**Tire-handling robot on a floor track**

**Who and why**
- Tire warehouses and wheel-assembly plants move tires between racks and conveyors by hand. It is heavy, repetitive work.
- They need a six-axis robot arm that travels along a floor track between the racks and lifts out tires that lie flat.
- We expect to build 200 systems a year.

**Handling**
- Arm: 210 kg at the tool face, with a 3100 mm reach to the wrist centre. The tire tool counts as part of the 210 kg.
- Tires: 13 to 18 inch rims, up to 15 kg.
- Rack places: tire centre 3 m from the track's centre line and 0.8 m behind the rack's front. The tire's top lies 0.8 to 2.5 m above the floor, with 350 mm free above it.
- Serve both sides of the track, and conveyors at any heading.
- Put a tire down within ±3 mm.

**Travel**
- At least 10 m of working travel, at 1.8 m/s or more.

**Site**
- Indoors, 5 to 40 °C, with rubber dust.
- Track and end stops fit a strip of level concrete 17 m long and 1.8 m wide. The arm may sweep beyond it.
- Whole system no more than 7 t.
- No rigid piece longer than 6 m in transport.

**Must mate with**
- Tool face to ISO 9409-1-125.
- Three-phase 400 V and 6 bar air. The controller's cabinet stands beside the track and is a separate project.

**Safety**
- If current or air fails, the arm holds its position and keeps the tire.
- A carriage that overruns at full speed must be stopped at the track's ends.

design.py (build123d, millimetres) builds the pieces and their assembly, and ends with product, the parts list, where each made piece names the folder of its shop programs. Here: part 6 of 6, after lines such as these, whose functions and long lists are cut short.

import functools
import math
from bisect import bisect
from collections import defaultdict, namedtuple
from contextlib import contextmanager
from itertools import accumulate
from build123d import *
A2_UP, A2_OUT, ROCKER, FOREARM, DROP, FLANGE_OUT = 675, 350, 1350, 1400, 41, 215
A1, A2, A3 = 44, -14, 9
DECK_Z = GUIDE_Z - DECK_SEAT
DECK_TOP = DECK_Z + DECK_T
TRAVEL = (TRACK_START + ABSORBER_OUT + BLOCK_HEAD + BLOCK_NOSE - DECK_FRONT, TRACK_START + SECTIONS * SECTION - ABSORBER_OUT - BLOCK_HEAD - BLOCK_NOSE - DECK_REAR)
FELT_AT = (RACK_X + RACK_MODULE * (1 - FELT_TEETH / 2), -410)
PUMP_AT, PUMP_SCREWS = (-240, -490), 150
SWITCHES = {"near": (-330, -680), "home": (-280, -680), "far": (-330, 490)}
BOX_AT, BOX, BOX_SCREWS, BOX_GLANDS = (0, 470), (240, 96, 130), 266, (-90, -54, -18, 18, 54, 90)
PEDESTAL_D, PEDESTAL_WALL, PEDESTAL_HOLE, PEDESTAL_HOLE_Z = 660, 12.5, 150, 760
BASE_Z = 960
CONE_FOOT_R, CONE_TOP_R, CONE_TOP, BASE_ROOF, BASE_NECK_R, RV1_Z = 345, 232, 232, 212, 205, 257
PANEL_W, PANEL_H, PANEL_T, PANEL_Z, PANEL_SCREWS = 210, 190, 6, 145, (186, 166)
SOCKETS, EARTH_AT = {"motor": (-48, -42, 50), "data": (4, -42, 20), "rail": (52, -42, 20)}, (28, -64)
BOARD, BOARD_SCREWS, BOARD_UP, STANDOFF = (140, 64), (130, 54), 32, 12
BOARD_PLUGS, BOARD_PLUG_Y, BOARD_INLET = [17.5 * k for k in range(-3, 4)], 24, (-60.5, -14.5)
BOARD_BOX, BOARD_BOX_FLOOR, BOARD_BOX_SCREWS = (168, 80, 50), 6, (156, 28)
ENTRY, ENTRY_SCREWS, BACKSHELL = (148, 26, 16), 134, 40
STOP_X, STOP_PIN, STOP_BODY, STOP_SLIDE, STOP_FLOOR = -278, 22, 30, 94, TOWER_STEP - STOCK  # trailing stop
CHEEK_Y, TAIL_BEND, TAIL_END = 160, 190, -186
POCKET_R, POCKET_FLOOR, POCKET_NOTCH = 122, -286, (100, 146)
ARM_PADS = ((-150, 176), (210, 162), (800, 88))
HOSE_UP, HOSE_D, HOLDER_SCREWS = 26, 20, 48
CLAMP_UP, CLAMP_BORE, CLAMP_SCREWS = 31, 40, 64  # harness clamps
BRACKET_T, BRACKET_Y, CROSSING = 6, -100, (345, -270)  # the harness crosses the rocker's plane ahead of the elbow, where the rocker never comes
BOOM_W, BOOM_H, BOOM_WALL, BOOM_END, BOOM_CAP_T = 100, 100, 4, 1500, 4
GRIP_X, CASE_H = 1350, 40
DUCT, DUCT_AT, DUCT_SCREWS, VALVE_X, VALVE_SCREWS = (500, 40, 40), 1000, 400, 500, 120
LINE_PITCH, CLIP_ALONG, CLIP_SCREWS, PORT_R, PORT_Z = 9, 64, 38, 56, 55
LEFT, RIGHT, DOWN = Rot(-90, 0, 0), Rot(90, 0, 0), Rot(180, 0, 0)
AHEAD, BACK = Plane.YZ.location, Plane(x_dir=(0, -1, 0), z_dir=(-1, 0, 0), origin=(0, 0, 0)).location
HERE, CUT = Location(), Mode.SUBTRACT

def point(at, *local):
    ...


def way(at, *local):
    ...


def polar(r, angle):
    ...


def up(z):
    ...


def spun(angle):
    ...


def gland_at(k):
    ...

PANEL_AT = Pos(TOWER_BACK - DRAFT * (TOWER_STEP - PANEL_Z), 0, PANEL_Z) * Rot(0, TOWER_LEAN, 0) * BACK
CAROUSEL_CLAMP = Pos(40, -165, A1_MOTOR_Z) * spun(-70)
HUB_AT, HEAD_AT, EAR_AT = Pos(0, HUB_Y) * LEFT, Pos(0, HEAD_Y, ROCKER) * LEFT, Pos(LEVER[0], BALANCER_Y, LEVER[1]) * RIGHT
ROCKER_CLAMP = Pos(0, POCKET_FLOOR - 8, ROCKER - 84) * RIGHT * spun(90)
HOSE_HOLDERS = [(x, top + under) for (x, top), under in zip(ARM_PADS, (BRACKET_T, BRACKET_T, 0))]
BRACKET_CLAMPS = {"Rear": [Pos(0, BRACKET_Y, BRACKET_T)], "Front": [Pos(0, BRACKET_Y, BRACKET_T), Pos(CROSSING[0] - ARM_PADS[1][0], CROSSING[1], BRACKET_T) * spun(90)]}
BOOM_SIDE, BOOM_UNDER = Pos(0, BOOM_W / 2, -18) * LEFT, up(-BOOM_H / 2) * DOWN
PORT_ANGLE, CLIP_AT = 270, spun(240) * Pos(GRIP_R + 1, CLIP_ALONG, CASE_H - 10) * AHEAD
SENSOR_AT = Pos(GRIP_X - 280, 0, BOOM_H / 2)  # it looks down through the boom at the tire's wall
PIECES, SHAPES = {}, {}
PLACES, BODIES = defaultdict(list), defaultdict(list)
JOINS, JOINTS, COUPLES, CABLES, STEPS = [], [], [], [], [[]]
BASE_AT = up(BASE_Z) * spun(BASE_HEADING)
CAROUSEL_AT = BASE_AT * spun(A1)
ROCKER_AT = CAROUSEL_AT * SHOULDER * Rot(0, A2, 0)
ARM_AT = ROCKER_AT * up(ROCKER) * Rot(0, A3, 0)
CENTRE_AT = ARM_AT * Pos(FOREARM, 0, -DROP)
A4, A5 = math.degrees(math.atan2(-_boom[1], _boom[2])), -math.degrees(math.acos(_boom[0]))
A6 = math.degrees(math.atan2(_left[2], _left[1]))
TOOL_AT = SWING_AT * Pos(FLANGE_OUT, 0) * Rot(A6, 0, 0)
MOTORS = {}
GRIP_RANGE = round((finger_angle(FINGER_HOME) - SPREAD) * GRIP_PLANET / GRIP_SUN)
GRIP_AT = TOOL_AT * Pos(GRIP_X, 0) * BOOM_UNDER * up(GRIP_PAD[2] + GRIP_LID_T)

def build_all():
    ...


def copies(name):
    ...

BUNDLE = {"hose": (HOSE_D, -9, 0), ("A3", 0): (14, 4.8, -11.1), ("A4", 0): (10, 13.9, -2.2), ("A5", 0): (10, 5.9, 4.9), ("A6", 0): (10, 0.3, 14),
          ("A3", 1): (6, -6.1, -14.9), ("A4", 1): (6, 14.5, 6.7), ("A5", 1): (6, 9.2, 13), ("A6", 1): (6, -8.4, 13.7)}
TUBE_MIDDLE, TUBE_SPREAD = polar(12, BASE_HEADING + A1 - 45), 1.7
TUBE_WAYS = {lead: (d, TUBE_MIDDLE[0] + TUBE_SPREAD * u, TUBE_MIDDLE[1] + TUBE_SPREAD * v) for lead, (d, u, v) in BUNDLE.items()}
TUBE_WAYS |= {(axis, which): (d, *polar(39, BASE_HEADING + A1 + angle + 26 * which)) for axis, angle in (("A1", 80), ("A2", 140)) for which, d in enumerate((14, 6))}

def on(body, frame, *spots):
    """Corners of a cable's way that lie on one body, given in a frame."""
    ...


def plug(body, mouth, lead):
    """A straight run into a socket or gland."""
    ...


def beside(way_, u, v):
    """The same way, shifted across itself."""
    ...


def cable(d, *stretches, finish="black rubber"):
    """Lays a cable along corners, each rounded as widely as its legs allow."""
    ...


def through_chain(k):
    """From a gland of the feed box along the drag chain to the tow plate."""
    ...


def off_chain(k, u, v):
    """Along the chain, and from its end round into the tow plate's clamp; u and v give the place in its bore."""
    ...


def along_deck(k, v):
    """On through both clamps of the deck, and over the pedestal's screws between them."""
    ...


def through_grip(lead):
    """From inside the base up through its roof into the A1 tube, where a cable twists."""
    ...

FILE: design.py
def lay_cables():
    deck, panel, inside = up(DECK_TOP), BASE_AT * PANEL_AT, BASE_AT * PANEL_AT * DOWN
    box, sockets = deck * Pos(*BOX_AT), {name: panel * Pos(u, v, PANEL_T + 30) for name, (u, v, _) in SOCKETS.items()}
    motor_plug = lambda body, axis, which, lead: plug(body, MOTORS[axis]["sockets"][which] * up(-8), lead + 8)
    cable(8, through_chain(5), on("carriage", HERE, (900, 630, 640)), plug("carriage", panel * Pos(*EARTH_AT, PANEL_T + 18), 300), finish="#8fb832 plastic")
    cable(28, through_chain(4), on("carriage", HERE, (860, 630, 760)), plug("carriage", sockets["motor"], 190), finish="#b9bcc0 plastic")
    cable(10, through_chain(3), on("carriage", HERE, (825, 630, 700)), plug("carriage", sockets["data"], 240), finish="#b9bcc0 plastic")
    cable(14, along_deck(1, -11), on("carriage", HERE, (60, -400, 420), (50, -470, 700)), motor_plug("carriage", "rail", 0, 95))
    cable(6, motor_plug("carriage", "rail", 1, 45)[::-1], on("carriage", HERE, (110, -420, 760), (500, -300, 850)), plug("carriage", sockets["rail"], 90))
    cable(10, off_chain(0, -13, -3), on("carriage", HERE, (435, 340, 530), (220, BOX_AT[1], 580)), plug("carriage", box * gland_at(4), 74))
    for k, name in enumerate(("far", "near", "home")):
        along = on("carriage", HERE, (-350 - 7 * k, 380, 560), (-350 - 7 * k, 250, 430), (-350 - 7 * k, -600, 430)) if k else on("carriage", HERE, (-200, BOX_AT[1], 546))
        cable(5, plug("carriage", box * gland_at(k), 40 + 8 * k)[::-1], along, plug("carriage", deck * Pos(*SWITCHES[name], 24), 46))
    cable(6, plug("carriage", box * gland_at(3), 64)[::-1], on("carriage", HERE, (-372, 380, 568), (-372, 250, 430), (-372, -340, 430)), plug("carriage", deck * Pos(*PUMP_AT, 70) * LEFT * up(65), 85))
    cable(6, plug("carriage", deck * Pos(*PUMP_AT, 50) * AHEAD * up(78), 60)[::-1], on("carriage", HERE, (-60, -430, 366), (200, -430, 366), (235, -415, 410)),
          plug("carriage", Pos(*FELT_AT, DECK_Z + 22), 68), finish="clear")

    board, behind = inside * Pos(0, -BOARD_UP, STANDOFF + 11), {name: inside * Pos(u, -v, BACKSHELL - PANEL_T) for name, (u, v, _) in SOCKETS.items()}
    cable(4, plug("carriage", behind["data"], 24)[::-1], on("carriage", board, (-10, 46, 66), (-60, 46, 70)), plug("carriage", board * Pos(*BOARD_INLET), 70))
    cable(6, plug("carriage", behind["rail"], 60)[::-1], plug("carriage", board * Pos(BOARD_PLUGS[6], BOARD_PLUG_Y), 70))

    def from_panel(axis, which):
        """Power comes off the back of the motor socket, resolver leads off the board's plugs."""
        k = int(axis[1]) - 1
        start = board * Pos(BOARD_PLUGS[k], BOARD_PLUG_Y) if which else behind["motor"] * Pos(*polar(15, 60 * k))
        return on("carriage", start, (0, 0, 0), (0, 0, BOARD_BOX[2]), (0, 0, 130)) + through_grip((axis, which))

    def through(body, clamp, before, after):
        return on(body, clamp * up(CLAMP_UP), (before, 0, 0), (0, 0, 0), (after, 0, 0))

    for which, d in enumerate((14, 6)):
        side, risen = 2 * which - 1, lambda axis, z: on("carousel", up(BASE_Z), (*TUBE_WAYS[axis, which][1:], z))
        cable(d, from_panel("A1", which), risen("A1", 560), on("carousel", CAROUSEL_AT, (55, 35, 630)), motor_plug("carousel", "A1", which, 85))
        cable(d, from_panel("A2", which), risen("A2", 610 + 12 * side), on("carousel", CAROUSEL_AT, (-62, CHEEK_Y + 5, 610 + 12 * side),
              (115, CHEEK_Y + 15, A2_UP + 14 * side), (150, 260, A2_UP + 20 * side)), motor_plug("carousel", "A2", which, 70))
    # The bundle passes A2 and A3 on their axes, so that it bends and twists there but keeps its length.
    rear, front, crossing = (ARM_AT * Pos(x, 0, top) * at for (x, top), clamps in zip(ARM_PADS, BRACKET_CLAMPS.values()) for at in clamps)
    climb = (on("carousel", Pos(*TUBE_MIDDLE, BASE_Z), (0, 0, BASE_ROOF + 130), (0, 0, 580)) + through("carousel", CAROUSEL_AT * CAROUSEL_CLAMP, -45, 50)
             + on("carousel", CAROUSEL_AT, (150, -275, 420), (290, -280, 420), (A2_OUT, -280, A2_UP))
             + on("rocker", ROCKER_AT, (0, -265, 200), (0, -275, 800), (0, POCKET_FLOOR - 29, ROCKER - 200)) + through("rocker", ROCKER_AT * ROCKER_CLAMP, -35, 84)
             + on("forearm", ARM_AT, (0, -470, 0), (CROSSING[0], -470, ARM_PADS[1][1] + BRACKET_T + CLAMP_UP))
             + on("forearm", crossing, (BRACKET_Y - CROSSING[1], 0, CLAMP_UP)) + through("forearm", front, 16, -45) + through("forearm", rear, 45, -50))
    over = {"A3": [(-300, -100, 213), (-470, 40, 150), (-440, 330, 20)], "A4": [(-389, -100, 150), (-389, 250, 135)], "A5": [(-330, -100, 213), (-389, -172, 170)], "A6": [(-440, -100, 190), (-460, 210, 90)]}
    for (axis, which), (d, u, v) in list(BUNDLE.items())[1:]:
        cable(d, from_panel(axis, which), beside(climb, u, v), on("forearm", ARM_AT * Pos(-9 * which, 0, 9 * which), *over[axis]), motor_plug("forearm", axis, which, (40 if axis == "A5" else 70) + 12 * which))
    # The hose slides in its holders and draws on the loop behind the elbow; with it fitted, the controller keeps A4 and A6 within half a turn
    d, u, v = BUNDLE["hose"]
    valve, duct = TOOL_AT * Pos(VALVE_X, 0, -BOOM_H / 2 - 21), TOOL_AT * Pos(DUCT_AT, 0) * BOOM_SIDE * up(DUCT[2] / 2) * RIGHT
    cable(d, along_deck(2, 8), on("carriage", HERE, (170, -440, 450), (60, -560, 400), (-40, -560, 420), (0, -440, PEDESTAL_HOLE_Z - 30), (0, -20, PEDESTAL_HOLE_Z - 30)),
          through_grip("hose"), beside(climb, u, v), on("forearm", ARM_AT, (-400, -140, 240), (-400, 10, 230), *[(x + s * 45, 0, top + HOSE_UP) for x, top in HOSE_HOLDERS for s in (-1, 1)]),
          on("forearm", CENTRE_AT, (-90, 0, 200)), on("tool", TOOL_AT, (-40, -150, 110), (150, -130, -71)), plug("tool", valve * BACK * up(VALVE_SCREWS / 2 - 8), 100), finish="#38393c plastic")
    for k, (d, finish) in enumerate(((6, "#2a6fd0 plastic"), (6, "#2a6fd0 plastic"), (5, "black rubber"))):
        z = LINE_PITCH * (k - 1)
        port = GRIP_AT * spun(PORT_ANGLE) * Pos(PORT_R, z, CASE_H + PORT_Z)
        cable(d, plug("tool", valve * Pos(0, 10, z) * AHEAD * up(VALVE_SCREWS / 2 - 8), 50)[::-1], on("tool", TOOL_AT, (DUCT_AT - DUCT[0] / 2 - 90, 74, z - 66)),
              on("tool", duct, (-DUCT[0] / 2 - 40, 0, z), (DUCT[0] / 2 - 20, 0, z), (DUCT[0] / 2 + 25, 0, z)),
              on("tool", GRIP_AT * CLIP_AT * Pos(z, 0, 7), (0, -93 - z, 0), (0, -12, 0), (0, 12, 0), (0, PORT_Z + 10, 0)), on("tool", port, (0, 0, 0)), finish=finish)
    cable(5, plug("tool", valve * Pos(0, -10) * AHEAD * up(VALVE_SCREWS / 2 - 8), 200)[::-1], on("tool", TOOL_AT * SENSOR_AT, (-240, -62, -BOOM_H - 21), (-150, -60, 14), (-60, 0, 54)), plug("tool", TOOL_AT * SENSOR_AT * up(24), 30))


if __name__ == "__main__":
    build_all()
    assembly = Compound(children=[
        *copies("Beam"),  # Beam
        *copies("Beam plug"),  # Beam plug
        *copies("Rung"),  # Rung
        *copies("Riser"),  # Riser
        *copies("Rack ledge"),  # Rack ledge
        *copies("Foot plate"),  # Foot plate
        *copies("Fishplate"),  # Fishplate
        *copies("End stop"),  # End stop
        *copies("Trough arm"),  # Trough arm
        *copies("Switch cam"),  # Switch cam
        *copies("Guideway"),  # Guideway
        *copies("Guide shim"),  # Guide shim
        *copies("Rack"),  # Rack
        *copies("Trough"),  # Trough
        *copies("Glide bar"),  # Glide bar
        *copies("Deck"),  # Deck
        *copies("Drive plate"),  # Drive plate
        *copies("Pedestal tube"),  # Pedestal tube
        *copies("Pedestal foot"),  # Pedestal foot
        *copies("Pedestal top"),  # Pedestal top
        *copies("A2 dog"),  # A2 dog
        *copies("A3 dog"),  # A3 dog
        *copies("Boom"),  # Boom
        *copies("Boom flange"),  # Boom flange
        *copies("Boom cap"),  # Boom cap
        *copies("Boom pad"),  # Boom pad
        *copies("Right roller block"),  # Right roller block
        *copies("Left roller block"),  # Left roller block
        *copies("Tow plate"),  # Tow plate
        *copies("Felt axle"),  # Felt axle
        *copies("Base"),  # Base
        *copies("Carousel"),  # Carousel
        *copies("Rocker"),  # Rocker
        *copies("Forearm"),  # Forearm
        *copies("Wrist body"),  # Wrist body
        *copies("Swing housing"),  # Swing housing
        *copies("Motor plate"),  # Motor plate
        *copies("A3 motor flange"),  # A3 motor flange
        *copies("Wrist housing"),  # Wrist housing
        *copies("Side cover"),  # Side cover
        *copies("A5 cap"),  # A5 cap
        *copies("Adapter"),  # Adapter
        *copies("A1 dog"),  # A1 dog
        *copies("Tower lid"),  # Tower lid
        *copies("Rear eye"),  # Rear eye
        *copies("Barrel cap"),  # Barrel cap
        *copies("Barrel collar"),  # Barrel collar
        *copies("Manifold"),  # Manifold
        *copies("Barrel"),  # Barrel
        *copies("Panel"),  # Panel
        *copies("Resolver board"),  # Resolver board
        *copies("Board box"),  # Board box
        *copies("Box gasket"),  # Box gasket
        *copies("Plate gasket"),  # Plate gasket
        *copies("Cable grip"),  # Cable grip
        *copies("Rear harness bracket"),  # Rear harness bracket
        *copies("Front harness bracket"),  # Front harness bracket
        *copies("Gauge holder"),  # Gauge holder
        *copies("Cable tube"),  # Cable tube
        *copies("Gland"),  # Gland
        *copies("Piston"),  # Piston
        *copies("Rod"),  # Rod
        *copies("Rod eye"),  # Rod eye
        *copies("Trailing stop"),  # Trailing stop
        *copies("Rear pin"),  # Rear pin
        *copies("Ear pin"),  # Ear pin
        *copies("A5 bevel shaft"),  # A5 bevel shaft
        *copies("A6 bevel shaft"),  # A6 bevel shaft
        *copies("Cross shaft"),  # Cross shaft
        *copies("Tool flange"),  # Tool flange
        *copies("Rear spacer"),  # Rear spacer
        *copies("A3 coupling"),  # A3 coupling
        *copies("Neck sleeve"),  # Neck sleeve
        *copies("Cartridge"),  # Cartridge
        *copies("Idler pin"),  # Idler pin
        *copies("Rail pinion"),  # Rail pinion
        *copies("A1 pinion"),  # A1 pinion
        *copies("A2 pinion"),  # A2 pinion
        *copies("A3 input shaft"),  # A3 input shaft
        *copies("Cross gear"),  # Cross gear
        *copies("Idler"),  # Idler
        *copies("Grip centre gear"),  # Grip centre gear
        *copies("Grip arm gear"),  # Grip arm gear
        *copies("A4 pinion"),  # A4 pinion
        *copies("A4 wheel"),  # A4 wheel
        *copies("A4 drive shaft"),  # A4 drive shaft
        *copies("A4 drive tube"),  # A4 drive tube
        *copies("A4 spline end"),  # A4 spline end
        *copies("A5 pinion"),  # A5 pinion
        *copies("A5 wheel"),  # A5 wheel
        *copies("A5 drive shaft"),  # A5 drive shaft
        *copies("A5 drive tube"),  # A5 drive tube
        *copies("A5 spline end"),  # A5 spline end
        *copies("A6 pinion"),  # A6 pinion
        *copies("A6 wheel"),  # A6 wheel
        *copies("A6 drive shaft"),  # A6 drive shaft
        *copies("A6 spline end"),  # A6 spline end
        *copies("Duct"),  # Duct
        *copies("Grip lid"),  # Grip lid
        *copies("Grip case"),  # Grip case
        *copies("Arm shaft"),  # Arm shaft
        *copies("Grip arm"),  # Grip arm
        *copies("Finger"),  # Finger
        *copies("Large motor housing"),  # Large motor housing
        *copies("Large motor cap"),  # Large motor cap
        *copies("Large motor stator"),  # Large motor stator
        *copies("Large motor rotor"),  # Large motor rotor
        *copies("Large motor bearing"),  # Large motor bearing
        *copies("Large motor brake"),  # Large motor brake
        *copies("Large motor resolver"),  # Large motor resolver
        *copies("Large motor seal"),  # Large motor seal
        *copies("Small motor housing"),  # Small motor housing
        *copies("Small motor cap"),  # Small motor cap
        *copies("Small motor stator"),  # Small motor stator
        *copies("Small motor rotor"),  # Small motor rotor
        *copies("Small motor bearing"),  # Small motor bearing
        *copies("Small motor brake"),  # Small motor brake
        *copies("Small motor resolver"),  # Small motor resolver
        *copies("Small motor seal"),  # Small motor seal
        *copies("A1 pin housing"),  # A1 pin housing
        *copies("A1 carrier"),  # A1 carrier
        *copies("A1 first disc"),  # A1 first disc
        *copies("A1 second disc"),  # A1 second disc
        *copies("A1 crank"),  # A1 crank
        *copies("A1 planet"),  # A1 planet
        *copies("A1 main bearing"),  # A1 main bearing
        *copies("A1 centre gear"),  # A1 centre gear
        *copies("A1 lip seal"),  # A1 lip seal
        *copies("A2 pin housing"),  # A2 pin housing
        *copies("A2 carrier"),  # A2 carrier
        *copies("A2 first disc"),  # A2 first disc
        *copies("A2 second disc"),  # A2 second disc
        *copies("A2 crank"),  # A2 crank
        *copies("A2 planet"),  # A2 planet
        *copies("A2 main bearing"),  # A2 main bearing
        *copies("A2 lip seal"),  # A2 lip seal
        *copies("A3 pin housing"),  # A3 pin housing
        *copies("A3 carrier"),  # A3 carrier
        *copies("A3 first disc"),  # A3 first disc
        *copies("A3 second disc"),  # A3 second disc
        *copies("A3 crank"),  # A3 crank
        *copies("A3 planet"),  # A3 planet
        *copies("A3 main bearing"),  # A3 main bearing
        *copies("A3 lip seal"),  # A3 lip seal
        *copies("A4 reducer case"),  # A4 reducer case
        *copies("A4 reducer carrier"),  # A4 reducer carrier
        *copies("A4 reducer input"),  # A4 reducer input
        *copies("A5 reducer case"),  # A5 reducer case
        *copies("A5 reducer carrier"),  # A5 reducer carrier
        *copies("A5 reducer input"),  # A5 reducer input
        *copies("A5 reducer end bearing"),  # A5 reducer end bearing
        *copies("A6 reducer case"),  # A6 reducer case
        *copies("A6 reducer carrier"),  # A6 reducer carrier
        *copies("A6 reducer input"),  # A6 reducer input
        *copies("Rail gearbox case"),  # Rail gearbox case
        *copies("Rail gearbox output"),  # Rail gearbox output
        *copies("Rail gearbox input"),  # Rail gearbox input
        *copies("Roller stud"),  # Roller stud
        *copies("Roller"),  # Roller
        *copies("Eccentric roller stud"),  # Eccentric roller stud
        *copies("Eccentric roller"),  # Eccentric roller
        *copies("Sword pin"),  # Sword pin
        *copies("Levelling anchor"),  # Levelling anchor
        *copies("Shock absorber"),  # Shock absorber
        *copies("Ring nut"),  # Ring nut
        *copies("Buffer"),  # Buffer
        *copies("Drag chain lower run"),  # Drag chain lower run
        *copies("Drag chain upper run"),  # Drag chain upper run
        *copies("Junction box"),  # Junction box
        *copies("Grease pump"),  # Grease pump
        *copies("Felt pinion"),  # Felt pinion
        *copies("Rail switch"),  # Rail switch
        *copies("Tire sensor"),  # Tire sensor
        *copies("Motor socket"),  # Motor socket
        *copies("Data socket"),  # Data socket
        *copies("Rail socket"),  # Rail socket
        *copies("Standoff"),  # Standoff
        *copies("Hose holder"),  # Hose holder
        *copies("Harness clamp"),  # Harness clamp
        *copies("Cable entry"),  # Cable entry
        *copies("Tube clip"),  # Tube clip
        *copies("Gauge cartridge"),  # Gauge cartridge
        *copies("Drain plug"),  # Drain plug
        *copies("Key hole plug"),  # Key hole plug
        *copies("Breather"),  # Breather
        *copies("Oil plug"),  # Oil plug
        *copies("Wrist plug"),  # Wrist plug
        *copies("Manifold plug"),  # Manifold plug
        *copies("Filling coupling"),  # Filling coupling
        *copies("Earth stud"),  # Earth stud
        *copies("Accumulator"),  # Accumulator
        *copies("Gauge"),  # Gauge
        *copies("A5 mitre gear"),  # A5 mitre gear
        *copies("A6 mitre gear"),  # A6 mitre gear
        *copies("Actuator body"),  # Actuator body
        *copies("Actuator shaft"),  # Actuator shaft
        *copies("Valve"),  # Valve
        *copies("Tire"),  # Tire
        *copies("Screw M10x25"),  # Screw M10x25
        *copies("Screw M10x45"),  # Screw M10x45
        *copies("Screw M16x40"),  # Screw M16x40
        *copies("Dowel 10x50"),  # Dowel 10x50
        *copies("Trough screw"),  # Trough screw
        *copies("Screw M8x20"),  # Screw M8x20
        *copies("Screw M16x80"),  # Screw M16x80
        *copies("Roller nut"),  # Roller nut
        *copies("Screw M16x65"),  # Screw M16x65
        *copies("Screw M16x50"),  # Screw M16x50
        *copies("Pinion washer"),  # Pinion washer
        *copies("Pinion screw"),  # Pinion screw
        *copies("Screw M12x45"),  # Screw M12x45
        *copies("Screw M12x40"),  # Screw M12x40
        *copies("Screw M20x60"),  # Screw M20x60
        *copies("Base pin"),  # Base pin
        *copies("Screw M8x16"),  # Screw M8x16
        *copies("Nut M8"),  # Nut M8
        *copies("Bearing 61826 inner ring"),  # Bearing 61826 inner ring
        *copies("Bearing 61826 outer ring"),  # Bearing 61826 outer ring
        *copies("O ring 415"),  # O ring 415
        *copies("O ring 300"),  # O ring 300
        *copies("Screw M12x100"),  # Screw M12x100
        *copies("Screw M12x130"),  # Screw M12x130
        *copies("Screw M16x70"),  # Screw M16x70
        *copies("O ring 113"),  # O ring 113
        *copies("Screw M6x20"),  # Screw M6x20
        *copies("Lip seal 116x140"),  # Lip seal 116x140
        *copies("Dowel 10x24"),  # Dowel 10x24
        *copies("Screw M4x20"),  # Screw M4x20
        *copies("Screw M3x8"),  # Screw M3x8
        *copies("Screw M4x16"),  # Screw M4x16
        *copies("Screw M4x25"),  # Screw M4x25
        *copies("Cable gland"),  # Cable gland
        *copies("Screw M6x16"),  # Screw M6x16
        *copies("Lip seal 62x85"),  # Lip seal 62x85
        *copies("Set screw M6x10"),  # Set screw M6x10
        *copies("Screw M12x35"),  # Screw M12x35
        *copies("O ring 335"),  # O ring 335
        *copies("O ring 200"),  # O ring 200
        *copies("Screw M16x55"),  # Screw M16x55
        *copies("O ring 275"),  # O ring 275
        *copies("O ring 160"),  # O ring 160
        *copies("Screw M12x70"),  # Screw M12x70
        *copies("Lip seal 50x72"),  # Lip seal 50x72
        *copies("Set screw M6x6"),  # Set screw M6x6
        *copies("Lip seal 30x40"),  # Lip seal 30x40
        *copies("Bearing 6006 inner ring"),  # Bearing 6006 inner ring
        *copies("Bearing 6006 outer ring"),  # Bearing 6006 outer ring
        *copies("Sword pin 16x32"),  # Sword pin 16x32
        *copies("Washer 16"),  # Washer 16
        *copies("Screw M8x25"),  # Screw M8x25
        *copies("Key 25 for shaft 24"),  # Key 25 for shaft 24
        *copies("Lip seal 50x68"),  # Lip seal 50x68
        *copies("Bearing 6009 inner ring"),  # Bearing 6009 inner ring
        *copies("Bearing 6009 outer ring"),  # Bearing 6009 outer ring
        *copies("Lip seal 30x37"),  # Lip seal 30x37
        *copies("Needle bearing HK3020"),  # Needle bearing HK3020
        *copies("Bearing 61806 inner ring"),  # Bearing 61806 inner ring
        *copies("Bearing 61806 outer ring"),  # Bearing 61806 outer ring
        *copies("Support washer"),  # Support washer
        *copies("Key 22 for shaft 45"),  # Key 22 for shaft 45
        *copies("Needle bearing HK1516"),  # Needle bearing HK1516
        *copies("Thrust bearing 15"),  # Thrust bearing 15
        *copies("Key 16 for shaft 30"),  # Key 16 for shaft 30
        *copies("Key 12 for shaft 15"),  # Key 12 for shaft 15
        *copies("Screw M5x16"),  # Screw M5x16
        *copies("Screw M8x90"),  # Screw M8x90
        *copies("Screw M8x180"),  # Screw M8x180
        *copies("Screw M10x70"),  # Screw M10x70
        *copies("Screw M8x45"),  # Screw M8x45
        *copies("Bearing 6002 inner ring"),  # Bearing 6002 inner ring
        *copies("Bearing 6002 outer ring"),  # Bearing 6002 outer ring
        *copies("Screw M4x12"),  # Screw M4x12
        *copies("End washer"),  # End washer
        *copies("End screw"),  # End screw
        *copies("Bearing 6901 inner ring"),  # Bearing 6901 inner ring
        *copies("Bearing 6901 outer ring"),  # Bearing 6901 outer ring
        *copies("Idler washer"),  # Idler washer
        *copies("Screw M6x40"),  # Screw M6x40
        *copies("Screw M8x40"),  # Screw M8x40
        *copies("Lip seal 15x21"),  # Lip seal 15x21
        *copies("Needle bearing HK1520-2RS"),  # Needle bearing HK1520-2RS
        *copies("Thrust bearing 30"),  # Thrust bearing 30
        *copies("Key 22 for shaft 30"),  # Key 22 for shaft 30
        *copies("Key 22 for shaft 15"),  # Key 22 for shaft 15
        *copies("Dowel 8x28"),  # Dowel 8x28
        *copies("Sword pin 8x28"),  # Sword pin 8x28
        *copies("Thrust screw"),  # Thrust screw
        *copies("O ring 104"),  # O ring 104
        *copies("Screw M8x30"),  # Screw M8x30
        *copies("Screw M6x12"),  # Screw M6x12
        *copies("Piston seal"),  # Piston seal
        *copies("Guide ring"),  # Guide ring
        *copies("Back-up ring"),  # Back-up ring
        *copies("O ring 52"),  # O ring 52
        *copies("Wiper"),  # Wiper
        *copies("Rod seal"),  # Rod seal
        *copies("Bearing BS2-2209 inner ring"),  # Bearing BS2-2209 inner ring
        *copies("Bearing BS2-2209 outer ring"),  # Bearing BS2-2209 outer ring
        *copies("Circlip"),  # Circlip
        *copies("Bearing NNF5008 inner ring"),  # Bearing NNF5008 inner ring
        *copies("Bearing NNF5008 outer ring"),  # Bearing NNF5008 outer ring
        *copies("Snap ring"),  # Snap ring
        *copies("Screw M16x130"),  # Screw M16x130
        *copies("Screw M12x120"),  # Screw M12x120
        *copies("Base bolt"),  # Base bolt
        *copies("Tool dowel"),  # Tool dowel
        *copies("Screw M10x30"),  # Screw M10x30
        *copies("Screw M4x8"),  # Screw M4x8
        *copies("Dowel 6x28"),  # Dowel 6x28
        *copies("Bearing 6004 inner ring"),  # Bearing 6004 inner ring
        *copies("Bearing 6004 outer ring"),  # Bearing 6004 outer ring
        *copies("Key 16 for shaft 20"),  # Key 16 for shaft 20
        *copies("Screw M8x55"),  # Screw M8x55
    ])

    product = {
        "name": "Tire-handling robot on a floor track",
        "yearly": 200,
        "pieces": PIECES,
        "bodies": BODIES,
        "joins": JOINS,
        "tolerances": {"together": [["Base", "Tower lid"]]},
        "joints": JOINTS,
        "couples": COUPLES,
        "loops": [{"between": ["balancer rod", "rocker"], "at": point(ROCKER_AT * EAR_AT), "axis": way(ROCKER_AT * EAR_AT)}],
        # The controller keeps the carriage between the limit cams. If brake and switch both fail, two absorbers take its 5.7 kJ at 28 kN each.
        "stops": [{"joint": "rail", "at": TRAVEL[0], "between": ["Left roller block-1", "Shock absorber-1"]},
                  {"joint": "rail", "at": TRAVEL[1], "between": ["Right roller block-1", "Shock absorber-3"]},
                  *({"joint": "trailing stop", "at": s * STOP_SLIDE, "between": ["Trailing stop-1", "Base-1"]} for s in (-1, 1))],
        # The A6 motor turns with A4 as well as with A5
        "drives": [{"joint": joint, "by": MOTORS[joint]["by"], "rated": rated, "peak": peak, "speed": speed, "brake": True, **more} for joint, rated, peak, speed, more in (
            ("rail", 4500, 12000, 2000, {}), ("A1", 3900, 9800, 123, {}), ("A2", 6700, 17500, 115, {}), ("A3", 4900, 12250, 112, {}),
            ("A4", 1200, 2500, 179, {}), ("A5", 1200, 2500, 172, {"with": "A4"}), ("A6", 780, 1600, 219, {"with": "A5"}))]
        + [{"joint": "grip", "by": ["Actuator body-1", "Actuator shaft-1"], "rated": 30, "peak": 30, "speed": 90}],
        "tools": [{"on": "Tool flange-1", "at": point(TOOL_AT), "payload_kg": 210}],  # boom, gripper and tire, 50 kg, are part of it
        # The controller's cabinet (3 x 400 V, with main switch and 32 A fuses) is left out; it is wired to the feed box in the trough. Rails, all from that cabinet:
        #   600 V DC link: seven servo drivers, 25 A and 64 A peak for rail, A1, A2 and A3 (1.3 N m/A, 4 mm2 cores), 10 A and 20 A peak for A4, A5 and A6 (0.95 N m/A, 1.5 mm2).
        #     Rated torque is continuous up to the motors' rated speeds, 1750 and 3000 rpm; the top speeds are reached for a second at a time.
        #   24 V, fused 10 A: seven brake outputs of 1.2 A, on two cores in each motor's power cable; a brake closes without current.
        #   24 V, fused 4 A: resolver board 0.4 A (data cable), grease pump 0.9 A and three rail switches (I/O cable, carriage box), valve 0.1 A and tool sensors (hose).
        #   Air, 6 bar: in the same hose to the valve, and by two tubes to the gripper's actuator; without current or air the valve stays and holds the tire.
        #   Earth, 16 mm2: to the track at the feed box, and by a lead of its own to the stud on the panel; each power cable also earths its motor and link.
        # A1 to A6 motors and brakes: motor cable, motor socket, one lead each. Rail motor and brake: a cable of their own through the chain.
        # The motor cable and all else in the chain are drag-chain types: fine strands, PUR jacket, rated for moving bends of 7.5 diameters.
        # Resolvers and winding sensors: one screened lead each to plugs J1 to J7 of the resolver board (the rail's by the rail socket); the board reports on the data cable.
        # Tire sensor, jaw switches and pressure switch: inputs of the valve block. The cell's stop buttons and gates open the cabinet's
        # two-channel stop circuit, which takes the torque off all seven drivers and lets the brakes fall. The arm has no fan.
        "cables": CABLES,
        "order": STEPS[0],
        "show": [{"move": {"A1": 20, "A2": -12, "A3": 8, "A5": -20}, "seconds": 1},
                 {"move": {"rail": 3000, "A1": 168 - A1, "A2": 10 - A2, "A3": 20 - A3, "A4": -A4, "A5": -30 - A5, "A6": -A6}, "seconds": 2.4},
                 {"move": {"A2": 42 - A2, "A3": 33 - A3, "A5": -75 - A5}, "seconds": 1},
                 {"move": {"grip": -GRIP_RANGE}, "seconds": 0.8},
                 {"move": {"grip": 0}, "seconds": 0.8},
                 {"move": {"rail": 0, "A1": 0, "A2": 0, "A3": 0, "A4": 0, "A5": 0, "A6": 0}, "seconds": 2.6}],
        # The arm weighs 1150 kg; track 4300, carriage with pedestal 650 and gripper with tire 50 kg are estimates.
        "spec": {"grams": 6150000, "volts": 400},
        "stands": False,
        "mounted": [f"Levelling anchor-{k + 1}" for k in range(len(PLACES["Levelling anchor"]))],
    }
